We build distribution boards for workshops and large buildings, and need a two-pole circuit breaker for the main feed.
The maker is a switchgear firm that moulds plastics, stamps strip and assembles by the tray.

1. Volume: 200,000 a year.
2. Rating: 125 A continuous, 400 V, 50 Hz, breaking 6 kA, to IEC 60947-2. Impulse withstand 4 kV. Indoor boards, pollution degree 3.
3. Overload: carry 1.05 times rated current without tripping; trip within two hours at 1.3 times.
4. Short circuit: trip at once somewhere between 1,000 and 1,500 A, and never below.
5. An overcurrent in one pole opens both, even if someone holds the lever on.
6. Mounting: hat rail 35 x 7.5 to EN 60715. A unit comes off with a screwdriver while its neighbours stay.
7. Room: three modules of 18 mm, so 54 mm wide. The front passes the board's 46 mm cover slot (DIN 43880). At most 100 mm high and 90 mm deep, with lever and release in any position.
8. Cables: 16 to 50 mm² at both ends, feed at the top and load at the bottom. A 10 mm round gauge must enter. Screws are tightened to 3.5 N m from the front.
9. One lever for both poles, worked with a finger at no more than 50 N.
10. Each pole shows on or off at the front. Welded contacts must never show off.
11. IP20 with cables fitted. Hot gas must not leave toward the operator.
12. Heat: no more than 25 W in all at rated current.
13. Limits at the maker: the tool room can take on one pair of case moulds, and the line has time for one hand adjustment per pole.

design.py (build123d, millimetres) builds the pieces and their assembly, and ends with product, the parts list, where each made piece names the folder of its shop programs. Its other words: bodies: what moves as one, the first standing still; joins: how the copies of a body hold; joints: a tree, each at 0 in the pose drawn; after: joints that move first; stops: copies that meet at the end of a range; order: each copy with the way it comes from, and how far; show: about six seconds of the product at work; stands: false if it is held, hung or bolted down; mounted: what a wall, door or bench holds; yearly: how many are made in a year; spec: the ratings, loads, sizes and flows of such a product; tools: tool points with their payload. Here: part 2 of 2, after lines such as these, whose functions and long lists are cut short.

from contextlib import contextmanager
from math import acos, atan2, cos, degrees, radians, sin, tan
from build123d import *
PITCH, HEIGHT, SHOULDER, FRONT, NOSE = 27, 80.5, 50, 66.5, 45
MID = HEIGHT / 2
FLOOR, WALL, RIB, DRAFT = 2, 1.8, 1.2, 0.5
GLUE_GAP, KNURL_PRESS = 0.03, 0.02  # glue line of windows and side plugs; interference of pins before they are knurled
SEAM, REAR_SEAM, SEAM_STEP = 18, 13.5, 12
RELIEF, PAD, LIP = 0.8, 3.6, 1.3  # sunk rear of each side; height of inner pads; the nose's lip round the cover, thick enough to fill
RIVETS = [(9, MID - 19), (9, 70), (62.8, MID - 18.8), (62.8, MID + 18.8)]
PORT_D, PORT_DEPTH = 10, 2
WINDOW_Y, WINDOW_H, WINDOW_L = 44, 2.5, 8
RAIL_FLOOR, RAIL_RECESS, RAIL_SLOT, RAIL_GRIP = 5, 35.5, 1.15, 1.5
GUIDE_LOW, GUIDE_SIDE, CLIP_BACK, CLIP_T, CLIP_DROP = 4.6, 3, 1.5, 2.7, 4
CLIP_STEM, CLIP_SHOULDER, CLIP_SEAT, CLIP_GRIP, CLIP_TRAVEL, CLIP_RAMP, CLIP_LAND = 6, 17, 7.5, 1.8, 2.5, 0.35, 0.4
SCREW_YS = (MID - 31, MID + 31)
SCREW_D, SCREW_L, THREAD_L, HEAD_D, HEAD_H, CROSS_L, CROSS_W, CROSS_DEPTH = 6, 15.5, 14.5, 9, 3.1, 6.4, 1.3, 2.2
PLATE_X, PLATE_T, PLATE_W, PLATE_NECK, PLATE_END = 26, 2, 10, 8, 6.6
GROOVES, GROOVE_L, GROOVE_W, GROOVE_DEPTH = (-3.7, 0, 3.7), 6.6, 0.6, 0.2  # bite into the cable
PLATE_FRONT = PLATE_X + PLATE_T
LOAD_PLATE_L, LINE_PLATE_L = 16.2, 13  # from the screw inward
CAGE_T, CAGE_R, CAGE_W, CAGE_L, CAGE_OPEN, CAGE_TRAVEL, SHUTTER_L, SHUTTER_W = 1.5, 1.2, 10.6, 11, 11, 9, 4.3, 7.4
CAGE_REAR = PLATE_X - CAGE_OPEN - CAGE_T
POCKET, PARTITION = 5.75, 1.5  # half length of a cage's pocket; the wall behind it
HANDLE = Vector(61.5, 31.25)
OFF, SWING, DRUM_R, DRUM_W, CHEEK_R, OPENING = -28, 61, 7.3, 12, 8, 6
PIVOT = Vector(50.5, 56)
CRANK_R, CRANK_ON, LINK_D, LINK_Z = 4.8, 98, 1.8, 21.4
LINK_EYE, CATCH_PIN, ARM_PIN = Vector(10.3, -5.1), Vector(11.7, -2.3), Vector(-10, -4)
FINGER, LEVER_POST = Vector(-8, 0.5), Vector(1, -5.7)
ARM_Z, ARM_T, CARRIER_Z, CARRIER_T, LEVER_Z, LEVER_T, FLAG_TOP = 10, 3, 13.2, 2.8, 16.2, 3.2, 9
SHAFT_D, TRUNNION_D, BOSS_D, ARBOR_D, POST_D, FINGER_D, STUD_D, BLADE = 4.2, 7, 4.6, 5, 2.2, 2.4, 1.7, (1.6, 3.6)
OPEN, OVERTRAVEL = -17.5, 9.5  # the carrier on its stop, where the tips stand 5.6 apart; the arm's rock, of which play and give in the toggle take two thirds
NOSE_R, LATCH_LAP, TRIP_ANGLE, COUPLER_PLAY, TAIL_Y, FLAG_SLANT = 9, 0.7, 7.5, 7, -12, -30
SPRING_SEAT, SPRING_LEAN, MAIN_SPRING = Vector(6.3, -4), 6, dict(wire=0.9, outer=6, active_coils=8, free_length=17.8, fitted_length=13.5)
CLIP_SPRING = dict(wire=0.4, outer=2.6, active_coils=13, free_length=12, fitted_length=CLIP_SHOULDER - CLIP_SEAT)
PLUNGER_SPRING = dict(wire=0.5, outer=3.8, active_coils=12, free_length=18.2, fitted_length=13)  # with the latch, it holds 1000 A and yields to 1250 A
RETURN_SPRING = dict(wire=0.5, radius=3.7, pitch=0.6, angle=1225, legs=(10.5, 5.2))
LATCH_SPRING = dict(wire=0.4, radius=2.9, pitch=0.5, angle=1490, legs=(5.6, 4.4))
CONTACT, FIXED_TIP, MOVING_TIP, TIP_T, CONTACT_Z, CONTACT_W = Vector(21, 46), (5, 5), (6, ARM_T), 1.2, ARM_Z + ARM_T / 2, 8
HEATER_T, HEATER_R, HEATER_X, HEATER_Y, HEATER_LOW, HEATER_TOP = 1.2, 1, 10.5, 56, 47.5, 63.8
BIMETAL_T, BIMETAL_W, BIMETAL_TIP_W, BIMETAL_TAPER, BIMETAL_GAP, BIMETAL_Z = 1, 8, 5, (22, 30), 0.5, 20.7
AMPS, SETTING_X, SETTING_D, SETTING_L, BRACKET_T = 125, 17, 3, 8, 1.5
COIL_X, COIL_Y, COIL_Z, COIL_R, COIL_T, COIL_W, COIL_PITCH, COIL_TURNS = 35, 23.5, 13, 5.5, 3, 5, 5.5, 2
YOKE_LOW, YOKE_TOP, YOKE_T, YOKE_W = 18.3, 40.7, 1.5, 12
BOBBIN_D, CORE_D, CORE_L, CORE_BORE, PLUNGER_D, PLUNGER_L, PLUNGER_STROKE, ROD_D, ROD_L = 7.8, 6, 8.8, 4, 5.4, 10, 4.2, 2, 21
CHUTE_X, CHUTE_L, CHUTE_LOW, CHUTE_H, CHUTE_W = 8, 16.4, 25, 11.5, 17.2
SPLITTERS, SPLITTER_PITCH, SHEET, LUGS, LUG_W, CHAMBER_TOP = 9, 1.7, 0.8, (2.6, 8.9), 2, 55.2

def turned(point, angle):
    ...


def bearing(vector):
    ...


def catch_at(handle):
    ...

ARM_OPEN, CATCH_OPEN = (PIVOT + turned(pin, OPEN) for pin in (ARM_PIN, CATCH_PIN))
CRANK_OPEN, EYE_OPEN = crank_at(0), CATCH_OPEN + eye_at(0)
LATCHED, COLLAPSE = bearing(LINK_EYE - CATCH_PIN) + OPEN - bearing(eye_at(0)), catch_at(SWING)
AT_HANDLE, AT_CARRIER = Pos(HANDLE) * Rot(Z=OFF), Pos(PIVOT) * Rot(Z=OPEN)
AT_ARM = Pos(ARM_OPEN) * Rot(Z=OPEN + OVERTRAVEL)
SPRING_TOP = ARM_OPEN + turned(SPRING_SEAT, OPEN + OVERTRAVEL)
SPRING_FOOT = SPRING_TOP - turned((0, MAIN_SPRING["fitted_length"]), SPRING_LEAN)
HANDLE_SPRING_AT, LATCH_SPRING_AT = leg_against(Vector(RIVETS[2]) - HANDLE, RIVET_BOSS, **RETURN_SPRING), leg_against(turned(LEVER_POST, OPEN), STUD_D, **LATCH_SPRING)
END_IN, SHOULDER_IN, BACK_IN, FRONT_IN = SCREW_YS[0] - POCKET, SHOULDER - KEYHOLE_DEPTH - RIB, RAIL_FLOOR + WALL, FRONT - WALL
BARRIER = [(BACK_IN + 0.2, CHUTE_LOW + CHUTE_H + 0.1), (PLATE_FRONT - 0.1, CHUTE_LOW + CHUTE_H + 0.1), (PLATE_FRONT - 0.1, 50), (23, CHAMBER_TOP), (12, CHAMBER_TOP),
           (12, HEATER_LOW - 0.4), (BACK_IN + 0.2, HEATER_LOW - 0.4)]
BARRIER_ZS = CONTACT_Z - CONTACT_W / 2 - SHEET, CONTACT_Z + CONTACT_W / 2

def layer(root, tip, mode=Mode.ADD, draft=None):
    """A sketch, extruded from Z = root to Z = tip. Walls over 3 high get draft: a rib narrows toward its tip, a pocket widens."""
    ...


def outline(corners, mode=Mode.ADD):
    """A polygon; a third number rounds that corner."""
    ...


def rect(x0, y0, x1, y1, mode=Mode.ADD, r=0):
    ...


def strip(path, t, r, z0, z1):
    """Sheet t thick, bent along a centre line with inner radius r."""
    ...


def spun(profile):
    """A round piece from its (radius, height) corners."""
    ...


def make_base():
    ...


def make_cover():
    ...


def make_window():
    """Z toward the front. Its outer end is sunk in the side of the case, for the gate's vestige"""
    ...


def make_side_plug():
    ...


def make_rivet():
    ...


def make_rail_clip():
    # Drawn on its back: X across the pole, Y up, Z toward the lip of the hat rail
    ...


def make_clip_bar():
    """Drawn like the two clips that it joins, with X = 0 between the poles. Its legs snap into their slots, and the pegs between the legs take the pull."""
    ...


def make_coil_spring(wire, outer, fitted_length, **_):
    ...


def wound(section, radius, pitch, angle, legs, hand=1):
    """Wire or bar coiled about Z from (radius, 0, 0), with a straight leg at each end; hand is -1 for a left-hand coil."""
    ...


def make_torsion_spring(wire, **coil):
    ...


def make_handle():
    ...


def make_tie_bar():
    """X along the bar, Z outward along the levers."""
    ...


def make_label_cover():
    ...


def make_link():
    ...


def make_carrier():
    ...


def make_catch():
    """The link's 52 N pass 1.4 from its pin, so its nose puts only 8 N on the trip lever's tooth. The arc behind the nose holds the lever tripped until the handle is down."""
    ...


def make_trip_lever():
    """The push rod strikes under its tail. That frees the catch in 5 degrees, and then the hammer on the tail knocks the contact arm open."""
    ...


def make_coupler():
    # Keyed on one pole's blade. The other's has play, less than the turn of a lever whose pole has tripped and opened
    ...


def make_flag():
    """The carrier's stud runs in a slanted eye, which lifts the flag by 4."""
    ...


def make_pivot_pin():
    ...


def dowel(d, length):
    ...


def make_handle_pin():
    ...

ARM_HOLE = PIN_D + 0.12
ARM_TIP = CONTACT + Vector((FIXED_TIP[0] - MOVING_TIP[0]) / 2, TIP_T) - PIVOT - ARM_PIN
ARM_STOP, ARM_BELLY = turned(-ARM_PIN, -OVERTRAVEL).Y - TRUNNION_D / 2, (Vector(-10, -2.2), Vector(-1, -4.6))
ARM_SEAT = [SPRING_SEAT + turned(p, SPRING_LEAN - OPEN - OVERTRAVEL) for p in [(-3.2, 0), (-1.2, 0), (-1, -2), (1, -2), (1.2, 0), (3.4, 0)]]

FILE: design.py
ARM = [(ARM_TIP.X - 5, ARM_TIP.Y + 0.4, 0.8), (ARM_TIP.X - 3.3, ARM_TIP.Y), (ARM_TIP.X + 3.5, ARM_TIP.Y), *[(p.X, p.Y, 5) for p in ARM_BELLY], *[(p.X, p.Y, 0.3) for p in ARM_SEAT],
       (11.3, -2.9, 0.8), (11.3, ARM_STOP, 0.5), (7, ARM_STOP, 1.5), (4, 7.6, 2), (-2.5, 7.6, 2), (-7, 4.2, 8), (ARM_TIP.X - 5, ARM_TIP.Y + 3.4, 1.5)]


def make_contact_arm():
    """The main spring pushes between the arm's pin and the carrier's pivot, so it both presses the tips and opens them."""
    with BuildPart() as arm:
        with layer(0, ARM_T):
            outline(ARM)
            Circle(ARM_HOLE / 2, mode=Mode.SUBTRACT)
    return arm.part


def make_contact_tip(size):
    with BuildPart() as tip:
        with layer(0, TIP_T):
            RectangleRounded(*size, 0.6)
    return tip.part


def plate_outline(length):
    """X from the screw into the case; the notches sit in the partition."""
    half, neck = PLATE_W / 2, PLATE_NECK / 2
    a, b = POCKET - 0.05, POCKET + PARTITION + 0.05
    side = [(-PLATE_END, half, 0.5), (a, half), (a, neck), (b, neck), (b, half), (length, half, 0.5)]
    return side + [(x, -y, *r) for x, y, *r in side[::-1]]


def make_plate(length):
    with BuildPart() as plate:
        with layer(0, PLATE_T):
            outline(plate_outline(length))
        with layer(GROOVE_DEPTH, 0, Mode.SUBTRACT):
            with Locations(*[(x, 0) for x in GROOVES]):
                Rectangle(GROOVE_W, GROOVE_L)
    return plate.part


CAGE_ROOF = 0.6, 0.62 + 2 * CAGE_T
CAGE_SIDE, CAGE_BACK, SHUTTER_ROOT = (CAGE_W + CAGE_T) / 2, CAGE_REAR - PLATE_FRONT, CAGE_L / 2 - CAGE_R - CAGE_T
CAGE = [(CAGE_ROOF[0] + CAGE_T / 2, CAGE_W / 2 - CAGE_R + 0.2), (CAGE_ROOF[0] + CAGE_T / 2, -CAGE_SIDE), (CAGE_BACK + CAGE_T / 2, -CAGE_SIDE), (CAGE_BACK + CAGE_T / 2, CAGE_SIDE),
        (CAGE_ROOF[1] - CAGE_T / 2, CAGE_SIDE), (CAGE_ROOF[1] - CAGE_T / 2, -CAGE_SIDE)], CAGE_T, CAGE_R, CAGE_L


def make_cage():
    """X along the screw from its tip. Folded from strip and tapped through its lapped roof; a shutter on its floor closes the entry behind it as it rises"""
    bend = CAGE_R + CAGE_T
    with BuildPart() as cage:
        add(make_strip(*CAGE))
        with layer(SHUTTER_ROOT - CAGE_T / 2, CAGE_L, Mode.SUBTRACT, draft=0):
            rect(CAGE_BACK - 1, -CAGE_W, CAGE_BACK + bend + CAGE_T / 2, CAGE_W)
        with BuildSketch(Plane.XZ):
            outline([(CAGE_BACK, 0), (CAGE_BACK + CAGE_T, 0), (CAGE_BACK + CAGE_T, CAGE_L / 2, bend), (CAGE_BACK - SHUTTER_L, CAGE_L / 2),
                     (CAGE_BACK - SHUTTER_L, CAGE_L / 2 - CAGE_T), (CAGE_BACK, CAGE_L / 2 - CAGE_T, CAGE_R)])
        extrude(amount=SHUTTER_W / 2, both=True)
        with Locations(Plane.YZ.offset(CAGE_ROOF[1])):
            Hole(SCREW_D / 2, CAGE_ROOF[1])
    return cage.part


SCREW = [(0, 0), (2.3, 0), (SCREW_D / 2, 0.7), (SCREW_D / 2, SCREW_L), (HEAD_D / 2, SCREW_L, 0.3), (HEAD_D / 2, SCREW_L + HEAD_H, 1.2),
         (2, SCREW_L + HEAD_H), (0.3, SCREW_L + HEAD_H - CROSS_DEPTH), (0, SCREW_L + HEAD_H - CROSS_DEPTH)]


def cross(length, width, angle=0):
    arm = [(width / 2, -width / 2), (length / 2, -width / 2), (length / 2, width / 2)]
    return [tuple(turned(p, angle + 90 * k))[:2] for k in range(4) for p in arm]


def make_terminal_screw():
    top = SCREW_L + HEAD_H
    with BuildPart() as screw:
        add(spun(SCREW))
        with layer(top - CROSS_DEPTH, top, Mode.SUBTRACT):  # the wings of the recess have a flat floor
            outline(cross(CROSS_L, CROSS_W))
        with layer(top - 0.4, top, Mode.SUBTRACT):
            outline(cross(CROSS_L, 0.4, 45))
    return screw.part


# Bent strips: centre line, thickness, inner radius and width
PAD_Y = CONTACT.Y - TIP_T - PLATE_T / 2
FIXED_CONTACT = [(PLATE_X + PLATE_T / 2, 32.3), (PLATE_X + PLATE_T / 2, PAD_Y), (CONTACT.X - 3, PAD_Y)], PLATE_T, 1.6, CONTACT_W
HORN_Y = PAD_Y - PLATE_T / 2 - SHEET / 2
FRONT_RUNNER = [(24, HORN_Y), (15.5, HORN_Y), (25.2, HORN_Y - 9.7 * tan(radians(31))), (25.2, CHUTE_LOW + 1.5)], SHEET, 0.6, CONTACT_W
HEATER_FACE, HEATER_WING, HEATER_TAB = HEATER_X + HEATER_T, HEATER_Y - HEATER_R - HEATER_T / 2, (FLOOR + 0.3, 11.5)
REAR_RUNNER = [(BACK_IN + 0.2 + SHEET / 2, CHUTE_LOW), (BACK_IN + 0.2 + SHEET / 2, 38.5), (HEATER_FACE + SHEET / 2, HEATER_LOW - 0.8), (HEATER_FACE + SHEET / 2, 56.6)], SHEET, 2, CONTACT_W
HEATER = [(HEATER_X + HEATER_T / 2, HEATER_LOW), (HEATER_X + HEATER_T / 2, HEATER_Y + HEATER_T / 2), (PLATE_X - HEATER_T / 2, HEATER_Y + HEATER_T / 2),
          (PLATE_X - HEATER_T / 2, HEATER_TOP)], HEATER_T, HEATER_R, BIMETAL_W
BRACKET_X = PLATE_X - HEATER_T - BRACKET_T / 2
BRACKET = [(SETTING_X - 4, HEATER_TOP - BRACKET_T / 2), (BRACKET_X, HEATER_TOP - BRACKET_T / 2), (BRACKET_X, HEATER_Y + HEATER_T + HEATER_R)], BRACKET_T, 0.8, BIMETAL_W
BIMETAL_Y = PIVOT.Y + FINGER.Y - FINGER_D / 2 - BIMETAL_GAP - BIMETAL_T / 2
BIMETAL = [(HEATER_FACE + BIMETAL_T / 2, HEATER_LOW), (HEATER_FACE + BIMETAL_T / 2, BIMETAL_Y), (PIVOT.X + FINGER.X + 1, BIMETAL_Y)], BIMETAL_T, 1, BIMETAL_W
YOKE_BACK, YOKE_END = FLOOR + YOKE_T / 2 - COIL_Z, PITCH - FLOOR - 0.1 - COIL_Z
YOKE = [(YOKE_END, YOKE_TOP - YOKE_T / 2), (YOKE_BACK, YOKE_TOP - YOKE_T / 2), (YOKE_BACK, YOKE_LOW + YOKE_T / 2), (YOKE_END, YOKE_LOW + YOKE_T / 2)], YOKE_T, 0.8, YOKE_W
YOKE_HOLES = (CORE_D - KNURL_PRESS, BOBBIN_D + 0.1)


def make_strip(path, t, r, width):
    with BuildPart() as piece:
        strip(path, t, r, -width / 2, width / 2)
    return piece.part


def make_fixed_contact():
    return make_strip(*FIXED_CONTACT)


def make_front_runner():
    return make_strip(*FRONT_RUNNER)


def make_rear_runner():
    return make_strip(*REAR_RUNNER)


def make_bimetal():
    """Grade TB 20110. At 150 A its tip has risen 1.5: the gap, 0.7 to free the catch, and its own give under the latch's 3 N."""
    (wide, narrow), low, high = BIMETAL_TAPER, -BIMETAL_W / 2, BIMETAL_W / 2 - BIMETAL_TIP_W
    with BuildPart() as bimetal:
        add(make_strip(*BIMETAL))
        with BuildSketch(Plane.XZ.offset(-BIMETAL_Y)):
            outline([(wide, low), (PIVOT.X, low), (PIVOT.X, high), (narrow, high)])
        extrude(amount=BIMETAL_T, both=True, mode=Mode.SUBTRACT)
    return bimetal.part


def make_heater():
    """All the current passes along the bimetal's root and behind its foot, and on by the wing to the braid. The setting screw bends the span, and so moves the bimetal's tip."""
    low, high = (z - BIMETAL_Z for z in HEATER_TAB)
    with BuildPart() as heater:
        add(make_strip(*HEATER))
        for tip, top in [(0, HEATER_WING), (high, HEATER_TOP)]:
            with layer(low, tip, draft=0):
                rect(HEATER_X, HEATER_LOW, HEATER_FACE, top)
    return heater.part


def make_setting_bracket():
    """Carries the setting screw, whose force thus stays in metal."""
    with BuildPart() as bracket:
        add(make_strip(*BRACKET))
        with Locations(upright(SETTING_X, HEATER_TOP, 0)):
            Hole(SETTING_D / 2, BRACKET_T)
    return bracket.part


def make_yoke():
    with BuildPart() as yoke:
        add(make_strip(*YOKE))
        for y, d in zip((YOKE_TOP, YOKE_LOW), YOKE_HOLES):
            with Locations(Plane.XZ.offset(-y)):
                Cylinder(d / 2, 2 * YOKE_T, mode=Mode.SUBTRACT)
    return yoke.part


COIL_LEGS = (SEAM + PLATE_W / 2 - COIL_Z, COIL_Z - CONTACT_Z + CONTACT_W / 2)


def make_coil():
    return wound(Rectangle(COIL_T, COIL_W), COIL_R, COIL_PITCH, 360 * COIL_TURNS, COIL_LEGS, hand=-1)


PLUNGER_LOW = YOKE_TOP - CORE_L - PLUNGER_STROKE - PLUNGER_L
CORE_SEAT, CORE_FLOOR = YOKE_T + 3, PLUNGER_SPRING["fitted_length"] - PLUNGER_STROKE - CORE_L
CORE = [(ROD_D / 2 + 0.1, 1.2), (4, 1.2, 0.3), (4, 0), (CORE_D / 2, 0), (CORE_D / 2, 0.3 - CORE_SEAT), (PLUNGER_D / 2 + 0.1, -CORE_SEAT), (PLUNGER_D / 2 + 0.1, -CORE_L),
        (CORE_BORE / 2, -CORE_L), (CORE_BORE / 2, CORE_FLOOR), (ROD_D / 2 + 0.1, CORE_FLOOR)]
PLUNGER = [(0, 0), (PLUNGER_D / 2, 0, 0.3), (PLUNGER_D / 2, PLUNGER_L, 0.3), ((ROD_D - KNURL_PRESS) / 2, PLUNGER_L), ((ROD_D - KNURL_PRESS) / 2, PLUNGER_L / 2), (0, PLUNGER_L / 2)]
ROD = dowel(ROD_D, ROD_L)


def make_core():
    return spun(CORE)


def make_plunger():
    return spun(PLUNGER)


def make_push_rod():
    return spun(ROD)


def make_bobbin():
    with BuildPart() as bobbin:
        with layer(YOKE_LOW, PLUNGER_LOW - 1):
            Circle(5.5)
        with layer(YOKE_LOW, YOKE_TOP - YOKE_T):
            Circle(BOBBIN_D / 2)
        with layer(PLUNGER_LOW, YOKE_TOP - CORE_SEAT, Mode.SUBTRACT):
            Circle(PLUNGER_D / 2 + 0.08)
        with layer(YOKE_TOP - CORE_SEAT, YOKE_TOP, Mode.SUBTRACT, draft=0):
            Circle((CORE_D - KNURL_PRESS) / 2)
    return bobbin.part


LUG_SIDE = [p for y in LUGS for p in [(CHUTE_W / 2, y - LUG_W / 2), (CHUTE_W / 2 + SHEET, y - LUG_W / 2, 0.2), (CHUTE_W / 2 + SHEET, y + LUG_W / 2, 0.2), (CHUTE_W / 2, y + LUG_W / 2)]]
SPLITTER_SIDE = [(CHUTE_W / 2, 0, 0.4), *LUG_SIDE, (CHUTE_W / 2, CHUTE_H, 0.4), (4.5, CHUTE_H, 0.8)]
SPLITTER = [*SPLITTER_SIDE, (0, CHUTE_H / 2, 1), *[(-x, y, *r) for x, y, *r in SPLITTER_SIDE[::-1]]]
SPLITTER_XS = [CHUTE_L / 2 + (k - SPLITTERS // 2) * SPLITTER_PITCH for k in range(SPLITTERS)]
CHEEK = [(0, 0), (CHUTE_L, 0), (CHUTE_L, CHUTE_H), (0, CHUTE_H)]
CHEEK_SLOTS = [[(x + a * (SHEET - 0.08) / 2, y + b * (LUG_W - 0.08) / 2) for a, b in [(-1, -1), (1, -1), (1, 1), (-1, 1)]] for x in SPLITTER_XS for y in LUGS]


def make_splitter():
    with BuildPart() as splitter:
        with layer(-SHEET / 2, SHEET / 2):
            outline(SPLITTER)
    return splitter.part


def make_chute_cheek():
    with BuildPart() as cheek:
        with layer(0, SHEET):
            outline(CHEEK)
            for slot in CHEEK_SLOTS:
                outline(slot, Mode.SUBTRACT)
    return cheek.part


def make_arc_barrier():
    """One at each side of the runners: they lead the arc into the chute, and screen the bimetal."""
    with BuildPart() as barrier:
        with layer(0, SHEET):
            outline(BARRIER)
    return barrier.part


def make_setting_screw():
    with BuildPart() as screw:
        add(spun([(0, -SETTING_L), (1.15, -SETTING_L), (SETTING_D / 2, 0.36 - SETTING_L), (SETTING_D / 2, 0), (0, 0)]))
        with layer(-2, 0, Mode.SUBTRACT):
            RegularPolygon(0.75, 6, major_radius=False)
    return screw.part


def upright(x, y, z):
    """A place whose Z points up the pole."""
    return Pos(x, y, z) * Rot(X=-90)


POLES = [Location(Plane((x, 0, CLIP_DROP), x_dir=(0, -1, 0), z_dir=(-1, 0, 0))) for x in (PITCH, 2 * PITCH)]
ON_BAR = POLES[0] * AT_HANDLE
SPRINGS_AT = [Pos(HANDLE.X, HANDLE.Y, PAD + 0.3) * Rot(Z=HANDLE_SPRING_AT), Pos(PIVOT.X, PIVOT.Y, LEVER_Z + LEVER_T + 0.1) * Rot(Z=LATCH_SPRING_AT)]


def each(*places):
    """These places in both poles."""
    return [pole * place for pole in POLES for place in places]


if __name__ == "__main__":
    def copies(piece, places):
        return [place * piece for place in places]

    assembly = Compound(children=[
        *copies(make_base(), POLES),  # Base
        *copies(make_cover(), POLES),  # Cover
        *copies(make_window(), each(Rot(Y=90))),  # Window
        *copies(make_side_plug(), [POLES[0] * Pos(PIVOT.X, PIVOT.Y, PITCH - PORT_DEPTH), POLES[1] * Pos(PIVOT.X, PIVOT.Y, PORT_DEPTH) * Rot(X=180)]),  # Side plug
        *copies(make_rivet(), [POLES[0] * Pos(*at) for at in RIVETS]),  # Rivet
        *copies(make_rail_clip(), each(Pos(CLIP_BACK, 0, REAR_SEAM) * Rot(Y=90))),  # Rail clip
        POLES[0] * Pos(CLIP_BACK, 0, 0) * Rot(Y=90) * make_clip_bar(),  # Clip bar-1
        *copies(make_coil_spring(**CLIP_SPRING), each(upright(CLIP_BACK + CLIP_T / 2, CLIP_SEAT, GUIDE_SIDE + 2.9))),  # Clip spring
        *copies(make_handle(), each(AT_HANDLE)),  # Handle
        *copies(make_handle_pin(), each(Pos(HANDLE.X, HANDLE.Y, 1.5))),  # Handle pin
        ON_BAR * Rot(Y=90) * make_tie_bar(),  # Tie bar-1
        ON_BAR * make_label_cover(),  # Label cover-1
        *copies(make_torsion_spring(**RETURN_SPRING), each(SPRINGS_AT[0])),  # Return spring
        *copies(make_torsion_spring(**LATCH_SPRING), each(SPRINGS_AT[1])),  # Latch spring
        *copies(make_link(), each(Pos(CRANK_OPEN.X, CRANK_OPEN.Y, LINK_Z) * Rot(Z=bearing(EYE_OPEN - CRANK_OPEN)))),  # Link
        *copies(make_carrier(), each(AT_CARRIER)),  # Carrier
        *copies(make_catch(), each(AT_CARRIER * Pos(CATCH_PIN) * Rot(Z=-LATCHED))),  # Catch
        *copies(make_trip_lever(), each(AT_CARRIER)),  # Trip lever
        POLES[0] * Pos(PIVOT) * make_coupler(),  # Coupler-1
        *copies(make_pivot_pin(), each(Pos(ARM_OPEN.X, ARM_OPEN.Y, ARM_Z - 0.1) * Rot(X=180), Pos(CATCH_OPEN.X, CATCH_OPEN.Y, LEVER_Z + LEVER_T - 0.1))),  # Pivot pin
        *copies(make_flag(), POLES),  # Flag
        *copies(make_contact_arm(), each(AT_ARM * Pos(Z=ARM_Z))),  # Contact arm
        *copies(make_contact_tip(FIXED_TIP), each(upright(CONTACT.X, CONTACT.Y - TIP_T, CONTACT_Z))),  # Contact tip
        *copies(make_contact_tip(MOVING_TIP), each(AT_ARM * upright(ARM_TIP.X, ARM_TIP.Y - TIP_T, CONTACT_Z))),  # Moving tip
        *copies(make_coil_spring(**MAIN_SPRING), each(upright(SPRING_FOOT.X, SPRING_FOOT.Y, CONTACT_Z) * Rot(Y=-SPRING_LEAN))),  # Main spring
        *copies(make_cage(), each(*[Pos(PLATE_FRONT, y, SEAM) * Rot(X=angle) for y, angle in zip(SCREW_YS, (90, -90))])),  # Cage
        *copies(make_terminal_screw(), each(*[Pos(PLATE_FRONT, y, SEAM) * Rot(Y=90) * Rot(Z=35) for y in SCREW_YS])),  # Terminal screw
        *copies(make_plate(LOAD_PLATE_L), each(Pos(PLATE_X, SCREW_YS[0], SEAM) * Rot(Y=90) * Rot(Z=90))),  # Load plate
        *copies(make_plate(LINE_PLATE_L), each(Pos(PLATE_X, SCREW_YS[1], SEAM) * Rot(Y=90) * Rot(Z=-90))),  # Line plate
        *copies(make_heater(), each(Pos(Z=BIMETAL_Z))),  # Heater
        *copies(make_bimetal(), each(Pos(Z=BIMETAL_Z))),  # Bimetal
        *copies(make_setting_bracket(), each(Pos(Z=BIMETAL_Z))),  # Setting bracket
        *copies(make_setting_screw(), each(upright(SETTING_X, HEATER_Y + HEATER_T + SETTING_L, BIMETAL_Z))),  # Setting screw
        *copies(make_fixed_contact(), each(Pos(Z=CONTACT_Z))),  # Fixed contact
        *copies(make_front_runner(), each(Pos(Z=CONTACT_Z))),  # Front runner
        *copies(make_rear_runner(), each(Pos(Z=CONTACT_Z))),  # Rear runner
        *copies(make_coil(), each(upright(COIL_X, COIL_Y, COIL_Z) * Rot(Z=180))),  # Coil
        *copies(make_yoke(), each(Pos(COIL_X, 0, COIL_Z) * Rot(Y=-90))),  # Yoke
        *copies(make_bobbin(), each(upright(COIL_X, 0, COIL_Z))),  # Bobbin
        *copies(make_core(), each(upright(COIL_X, YOKE_TOP, COIL_Z))),  # Core
        *copies(make_plunger(), each(upright(COIL_X, PLUNGER_LOW, COIL_Z))),  # Plunger
        *copies(make_push_rod(), each(upright(COIL_X, PLUNGER_LOW + PLUNGER_L / 2, COIL_Z))),  # Push rod
        *copies(make_coil_spring(**PLUNGER_SPRING), each(upright(COIL_X, PLUNGER_LOW + PLUNGER_L, COIL_Z))),  # Plunger spring
        *copies(make_splitter(), each(*[Pos(CHUTE_X + x, CHUTE_LOW, CONTACT_Z) * Rot(Y=90) for x in SPLITTER_XS])),  # Splitter
        *copies(make_chute_cheek(), each(Pos(CHUTE_X, CHUTE_LOW, CONTACT_Z - CHUTE_W / 2 - SHEET), Pos(CHUTE_X, CHUTE_LOW, CONTACT_Z + CHUTE_W / 2))),  # Chute cheek
        *copies(make_arc_barrier(), each(*[Pos(Z=z) for z in BARRIER_ZS])),  # Arc barrier
    ])


BRAID_Y, BRAID_Z, BRAID_D, BRAID_L, BRAID_WELD = 61, 8.8, 5.3, 30.5, Vector(1.7, 5)  # in a slack bow from the heater's tab to the side of the contact arm's lug
FORWARD, UP, ACROSS = [0, -1, 0], [0, 0, 1], [-1, 0, 0]  # a pole's X, Y and Z in the product
BACK, DOWN, RIGHT = ([-c for c in way] for way in (FORWARD, UP, ACROSS))


def pole(n):
    """Bodies, joins, joints, springs, braid and order of assembly of pole n."""
    def at(point, z):
        return list((POLES[n - 1] * Pos(Vector(point).X, Vector(point).Y, z)).position)

    def one(*pieces):
        return [f"{piece}-{n}" for piece in pieces]

    def many(piece, count=2):
        return [f"{piece}-{count * (n - 1) + k + 1}" for k in range(count)]

    def joint(name, kind, on, point, z, axis=ACROSS, **more):
        return {"name": f"{name} {n}", "type": kind, "on": on if on in ("frame", "handles") else f"{on} {n}", "moves": f"{name} {n}", "at": at(point, z), "axis": axis, **more}

    def put(*copies, way=ACROSS, travel=30):
        return {"put": list(copies), "from": way, "travel": travel}

    def group(name, first, *steps):
        return {"group": f"{name} {n}", "steps": [{"put": [first]}, *steps]}

    def leg_tips(place, radius, pitch, angle, legs, **_):
        end = turned((radius, legs[1], pitch * angle / 360), angle)
        return [list((POLES[n - 1] * place * Pos(tip)).position) for tip in ((radius, -legs[0], 0), end)]

    base, cover, handle, link, carrier, catch, lever, arm, flag, clip = one("Base", "Cover", "Handle", "Link", "Carrier", "Catch", "Trip lever", "Contact arm", "Flag", "Rail clip")
    fixed, coil, yoke, bobbin, core, plunger, rod, heater, bimetal = one("Fixed contact", "Coil", "Yoke", "Bobbin", "Core", "Plunger", "Push rod", "Heater", "Bimetal")
    load, line, front_runner, rear_runner, window, pin = one("Load plate", "Line plate", "Front runner", "Rear runner", "Window", "Handle pin")
    main_spring, plunger_spring, clip_spring, return_spring, latch_spring = one("Main spring", "Plunger spring", "Clip spring", "Return spring", "Latch spring")
    setter, bracket, *tips = one("Setting screw", "Setting bracket", "Contact tip", "Moving tip")
    pins, cages, screws, cheeks, barriers = map(many, ("Pivot pin", "Cage", "Terminal screw", "Chute cheek", "Arc barrier"))
    splitters, ends = many("Splitter", SPLITTERS), ("load", "line")
    handle_legs, latch_legs = leg_tips(SPRINGS_AT[0], **RETURN_SPRING), leg_tips(SPRINGS_AT[1], **LATCH_SPRING)
    under_arm = [0, -sin(radians(OPEN + OVERTRAVEL)), -cos(radians(OPEN + OVERTRAVEL))]
    braid_end = ARM_OPEN + turned(BRAID_WELD, OPEN + OVERTRAVEL)
    return {
        "bodies": {f"{name} {n}": copies for name, copies in {
            "link": [link], "carrier": [carrier, *pins], "catch": [catch], "trip": [lever, *["Coupler-1"] * (n == 1)], "arm": [arm, tips[1]], "flag": [flag],
            "plunger": [plunger, rod], **{f"{end} cage": [c] for end, c in zip(ends, cages)}, **{f"{end} screw": [s] for end, s in zip(ends, screws)}}.items()},
        "joins": [*[[a, b, "solder"] for a, b in [(tips[0], fixed), (tips[1], arm), (front_runner, fixed), (coil, fixed), (coil, load),  # all resistance brazed with silver alloy
                                                  (heater, line), (bimetal, heater), (rear_runner, heater), (bracket, heater)]],
                  *[[a, b, "press"] for a, b in [(pins[0], carrier), (pins[1], carrier), (rod, plunger), (core, yoke), (core, bobbin)]],  # all knurled
                  [window, base, "glue"],
                  [setter, bracket, "glue"],  # turned through the cable entry to set the bimetal under current, and only then locked with lacquer
                  *[[splitter, cheek, "press"] for splitter in splitters for cheek in cheeks], ["Tie bar-1", handle, "snap"], ["Clip bar-1", clip, "snap"]],
        "joints": [joint("link", "hinge", "handles", CRANK_OPEN, LEVER_Z + 1),
                   joint("carrier", "hinge", "frame", PIVOT, 6),
                   # The lever bears in the shell, on the carrier's axis, and rides round with it. The coupler takes the other pole's lever along
                   joint("trip", "hinge", "carrier", PIVOT, CARRIER_Z, range=[-TRIP_ANGLE, 0], after={f"trip {3 - n}": -TRIP_ANGLE / 2}),
                   # The catch is free: the lever's tooth holds it at LATCHED, and once released it falls in both poles together
                   joint("catch", "hinge", "carrier", CATCH_OPEN, LEVER_Z + 1, range=[COLLAPSE, 0], after={"handle": SWING, "trip 1": -TRIP_ANGLE, "trip 2": -TRIP_ANGLE, f"catch {3 - n}": 0.55 * COLLAPSE}),
                   joint("arm", "hinge", "carrier", ARM_OPEN, CONTACT_Z, range=[-OVERTRAVEL - 2, 0]),  # in use it rocks by OVERTRAVEL at most
                   joint("flag", "slide", "frame", (FRONT_IN, WINDOW_Y), 5, UP),
                   joint("plunger", "slide", "frame", (COIL_X, PLUNGER_LOW + 4), COIL_Z, UP, range=[0, PLUNGER_STROKE]),
                   *[joint(f"{end} screw", "hinge", "frame", (PLATE_FRONT + SCREW_L, y), SEAM, BACK, range=[0, 360 * CAGE_TRAVEL]) for end, y in zip(ends, SCREW_YS)],
                   *[joint(f"{end} cage", "slide", "frame", (PLATE_X, y), SEAM, FORWARD) for end, y in zip(ends, SCREW_YS)]],
        "stops": [{"joint": f"{name} {n}", "at": value, "between": pair} for name, value, pair in [
            ("trip", 0, [lever, carrier]), ("trip", -TRIP_ANGLE, [lever, arm]), ("plunger", 0, [plunger, bobbin]), ("plunger", PLUNGER_STROKE, [plunger, core]),
            ("arm", 0, [arm, carrier]), ("catch", 0, [catch, carrier]), ("catch", COLLAPSE, [catch, carrier])]],
        "loops": [{"between": [f"link {n}", f"catch {n}"], "at": at(EYE_OPEN, LEVER_Z + 1), "axis": ACROSS},
                  {"between": [f"flag {n}", f"carrier {n}"], "type": "slot", "at": at(CATCH_OPEN, FLAG_TOP - 1), "axis": ACROSS, "along": [0, -cos(radians(FLAG_SLANT)), sin(radians(FLAG_SLANT))]}],
        "couples": [{"follows": f"{end} cage {n}", "drive": f"{end} screw {n}", "ratio": 1 / 360, "between": [c, s]} for end, c, s in zip(ends, cages, screws)],
        "followers": [{"joint": f"arm {n}", "between": [tips[1], tips[0]], "toward": 1}],
        "springs": [{"copy": main_spring, "from": ["frame", at(SPRING_FOOT, CONTACT_Z)], "to": [f"arm {n}", at(SPRING_TOP, CONTACT_Z)]},
                    {"copy": plunger_spring, "from": [f"plunger {n}", at((COIL_X, PLUNGER_LOW + PLUNGER_L), COIL_Z)],
                     "to": ["frame", at((COIL_X, PLUNGER_LOW + PLUNGER_L + PLUNGER_SPRING["fitted_length"]), COIL_Z)]},
                    {"copy": clip_spring, "from": ["frame", at((CLIP_BACK + CLIP_T / 2, CLIP_SEAT), GUIDE_SIDE + 2.9)], "to": ["clips", at((CLIP_BACK + CLIP_T / 2, CLIP_SHOULDER), GUIDE_SIDE + 2.9)]},
                    {"copy": return_spring, "from": ["frame", handle_legs[0]], "to": ["handles", handle_legs[1]]},
                    {"copy": latch_spring, "from": [f"trip {n}", latch_legs[0]], "to": ["frame", latch_legs[1]]}],
        # A rope of bare 0.05 mm strands, welded to heater and arm outside the case
        "harnesses": [{"name": f"Braid {n}", "after": f"@thermal {n}", "runs": [["heater", BRAID_L, "arm"]],
                       "cables": [{"kind": "1x16 bare copper flex", "d": BRAID_D, "from": "heater", "to": "arm", "cores": [[f"L{n}", "1", "1", "bare", AMPS]]}],
                       "ends": {"heater": {"on": heater, "by": "weld", "at": at((HEATER_FACE, BRAID_Y), BRAID_Z), "out": [0.5, -0.85, -0.1]},
                                "arm": {"on": arm, "by": "weld", "at": at(braid_end, ARM_Z), "out": [0.55, 0.85, 0]}}}],
        "order": [
            group("magnet", fixed, put(tips[0], way=UP), put(front_runner, way=DOWN), put(coil, way=FORWARD), put(load, way=BACK), put(yoke, way=FORWARD), put(bobbin, way=DOWN),
                  group("striker", plunger, put(rod, way=UP)), put(f"@striker {n}", way=UP), put(plunger_spring, way=UP), put(core, way=UP),
                  group("load clamp", cages[0], put(screws[0], way=FORWARD)), put(f"@load clamp {n}", way=DOWN)),
            group("thermal", heater, put(line, way=FORWARD), put(bimetal, way=FORWARD), put(rear_runner, way=FORWARD), put(bracket, way=UP), put(setter, way=UP),
                  group("line clamp", cages[1], put(screws[1], way=FORWARD)), put(f"@line clamp {n}", way=UP), put(barriers[1], way=FORWARD)),
            group("chute", cheeks[0], put(*splitters), put(cheeks[1])),
            group("switch", carrier, group("blade", arm, put(tips[1], way=under_arm)), put(f"@blade {n}", way=RIGHT), put(pins[0], way=RIGHT), put(catch), put(pins[1]), put(main_spring, way=DOWN)),
            group("line side", f"@switch {n}", put(lever), put(f"@thermal {n}")),
            group("pole", base, put(window, way=RIGHT), put(f"@chute {n}"), put(barriers[0]), put(f"@magnet {n}"), put(flag), put(f"@line side {n}"),
                  put(pin), put(return_spring), put(handle), put(link), put(latch_spring), put(clip_spring), put(clip), put(cover))],
    }


def made(material, finish, **more):
    return {"material": material, "finish": finish, **more}


GREY, BLUE, IVORY = "#dcdcd8 plastic", "#1466d8 plastic", "#e6dfc4 plastic"
PIECES = {
    "Base": made("PA6-GF30 V0", GREY), "Cover": made("PA6-GF30 V0", GREY), "Side plug": made("PA6-GF30 V0", GREY), "Window": made("PC", "clear"),
    "Rivet": made("brass C260", "brass", set=True), "Rail clip": made("acetal (POM)", BLUE), "Clip bar": made("acetal (POM)", BLUE), "Clip spring": made("spring steel", "steel"),
    "Handle": made("PA6 V0", BLUE), "Tie bar": made("PA6", BLUE), "Label cover": made("PC", "clear"), "Return spring": made("stainless spring steel 301", "stainless steel"),
    "Link": made("steel C45", "zinc steel"), "Carrier": made("PBT-GF30 V0", "#c0281e plastic"), "Catch": made("PA6-GF30 V0", IVORY),
    "Trip lever": made("PBT-GF30 V0", IVORY), "Coupler": made("PBT-GF30 V0", IVORY), "Pivot pin": made("cold-heading steel C10C", "zinc steel"),
    "Flag": made("PA6 V0", "#1d6b3a plastic"), "Contact arm": made("copper ETP", "silver"), "Contact tip": made("silver contact AgSnO2", "silver"),
    "Moving tip": made("silver contact AgSnO2", "silver"), "Main spring": made("spring steel", "steel"), "Latch spring": made("stainless spring steel 301", "stainless steel"),
    "Cage": made("mild steel S235", "zinc steel", threads=[{"male": False, "d": SCREW_D, "pitch": 1, "from": [CAGE_ROOF[0], 0, 0], "to": [CAGE_ROOF[1], 0, 0]}]),
    "Terminal screw": made("bolt steel 23MnB4", "zinc steel", threads=[{"male": True, "d": SCREW_D, "pitch": 1, "from": [0, 0, 0], "to": [0, 0, THREAD_L]}]),
    "Load plate": made("copper ETP", "silver"), "Line plate": made("copper ETP", "silver"), "Heater": made("brass C260", "brass"), "Bimetal": made("bimetal strip steel", "stainless steel"),
    "Fixed contact": made("copper ETP", "copper"), "Front runner": made("steel DC01", "nickel"), "Rear runner": made("steel DC01", "nickel"), "Coil": made("copper ETP", "copper"),
    "Yoke": made("steel DC01", "zinc steel"), "Bobbin": made("PBT-GF30 V0", IVORY), "Core": made("cold-heading steel C10C", "zinc steel"),
    "Plunger": made("cold-heading steel C10C", "zinc steel"), "Push rod": made("brass C260", "brass"), "Plunger spring": made("stainless steel 304", "stainless steel"),
    "Splitter": made("steel DC01", "nickel"), "Chute cheek": made("vulcanised fibre", "#b0402c plastic"), "Arc barrier": made("vulcanised fibre", "#b0402c plastic"),
    "Setting bracket": made("steel DC01", "nickel"),
}
PARTS = [pole(1), pole(2)]


def of_both(key):
    return PARTS[0][key] + PARTS[1][key]


def state(handle, catch, trip, plunger, seconds):
    return {"move": {"handle": handle, **{f"{name} {n}": value for name, value in dict(catch=catch, trip=trip, plunger=plunger).items() for n in (1, 2)}}, "seconds": seconds}


TAKE_UP = next(angle for angle in range(SWING) if catch_at(angle) < LATCHED)
RIVET_NAMES = [f"Rivet-{k + 1}" for k in range(len(RIVETS))]
product = {
    "name": "Two-pole 125 A DIN rail circuit breaker",
    "yearly": 200000,
    "pieces": {**{name: {"folder": name.lower().replace(" ", "_"), **piece} for name, piece in PIECES.items()},
               "Handle pin": {"bought": "ISO2338 2.5x24"}, "Setting screw": {"bought": "ISO4026 M3x8"}},
    "bodies": {"frame": ["Base-1"], "handles": ["Handle-1", "Handle-2", "Tie bar-1", "Label cover-1"], "clips": ["Rail clip-1", "Rail clip-2", "Clip bar-1"], **PARTS[0]["bodies"], **PARTS[1]["bodies"]},
    "joins": [*of_both("joins"), ["Label cover-1", "Tie bar-1", "snap"], ["Side plug-1", "Cover-1", "glue"], ["Side plug-2", "Base-2", "glue"],
              *[[rivet, shell, "stake"] for rivet in RIVET_NAMES for shell in ("Cover-1", "Base-2")]],
    "joints": [{"name": "handle", "type": "hinge", "on": "frame", "moves": "handles", "at": list((POLES[0] * Pos(HANDLE.X, HANDLE.Y, PITCH / 2)).position), "axis": ACROSS, "range": [0, SWING], "after": {"catch 1": 0, "catch 2": 0}},
               {"name": "clip", "type": "slide", "on": "frame", "moves": "clips", "at": list((POLES[0] * Pos(CLIP_BACK + 1, 12, REAR_SEAM)).position), "axis": DOWN, "range": [0, CLIP_TRAVEL]},
               *of_both("joints")],
    "stops": [*[{"joint": "handle", "at": angle, "between": ["Handle-1", "Base-1"]} for angle in (0, SWING)],
              *[{"joint": "clip", "at": value, "between": ["Rail clip-1", shell]} for value, shell in ((0, "Base-1"), (CLIP_TRAVEL, "Cover-1"))], *of_both("stops")],
    **{key: of_both(key) for key in ("loops", "couples", "followers", "springs", "harnesses")},
    "order": [*of_both("order"), {"put": ["@pole 1"]}, {"put": ["Coupler-1"], "from": RIGHT, "travel": 10}, {"put": ["@pole 2"], "from": RIGHT, "travel": 10},
              {"put": RIVET_NAMES, "from": ACROSS, "travel": 60}, {"put": ["Side plug-1"], "from": ACROSS, "travel": 10}, {"put": ["Side plug-2"], "from": RIGHT, "travel": 10},
              {"put": ["Clip bar-1"], "from": FORWARD, "travel": 10},
              *[{"put": [piece], "from": [0, -cos(radians(OFF)), sin(radians(OFF))], "travel": 12} for piece in ("Tie bar-1", "Label cover-1")]],
    "show": [state(TAKE_UP, LATCHED, 0, 0, 0.3), state(SWING, LATCHED, 0, 0, 1.2), state(SWING, LATCHED, 0, 0, 1),  # the catch lands on the tooth, and the contacts close
             state(SWING, LATCHED, -TRIP_ANGLE, PLUNGER_STROKE / 2, 0.7), state(SWING, COLLAPSE, -TRIP_ANGLE, PLUNGER_STROKE, 0.7),  # a short circuit trips it free of the handle
             *[state(angle, catch_at(angle), -TRIP_ANGLE, 0, 0.4) for angle in (45, 25, 0)], state(0, 0, 0, 0, 0.8)],  # the handle falls and the latch resets
    "stands": False, "mounted": ["Base-1", "Base-2"],
    "spec": {"volts": 400, "amps": AMPS, "hz": 50, "ka": 6, "bil_kv": 4, "ip": "IP20", "watts_lost": 20, "hot": {"Heater-1": 110, "Heater-2": 110}, "grams": 300, "size": [2 * PITCH, 78, HEIGHT + CLIP_DROP],
             "mates": [[f"Base-{k + 1}", "DIN foot", list((place * Pos(RAIL_FLOOR, MID, PITCH / 3)).position), FORWARD] for k, place in enumerate(POLES)],
             "swap": {"pull": FORWARD, "grip": "Cover-1", "release": "clip", "live": False, "tools": True},  # the clip bar pulls both clips
             "work": [{"drive": "handle", "by": "finger", "out": "carrier 1", "travel": -OPEN}]},
}
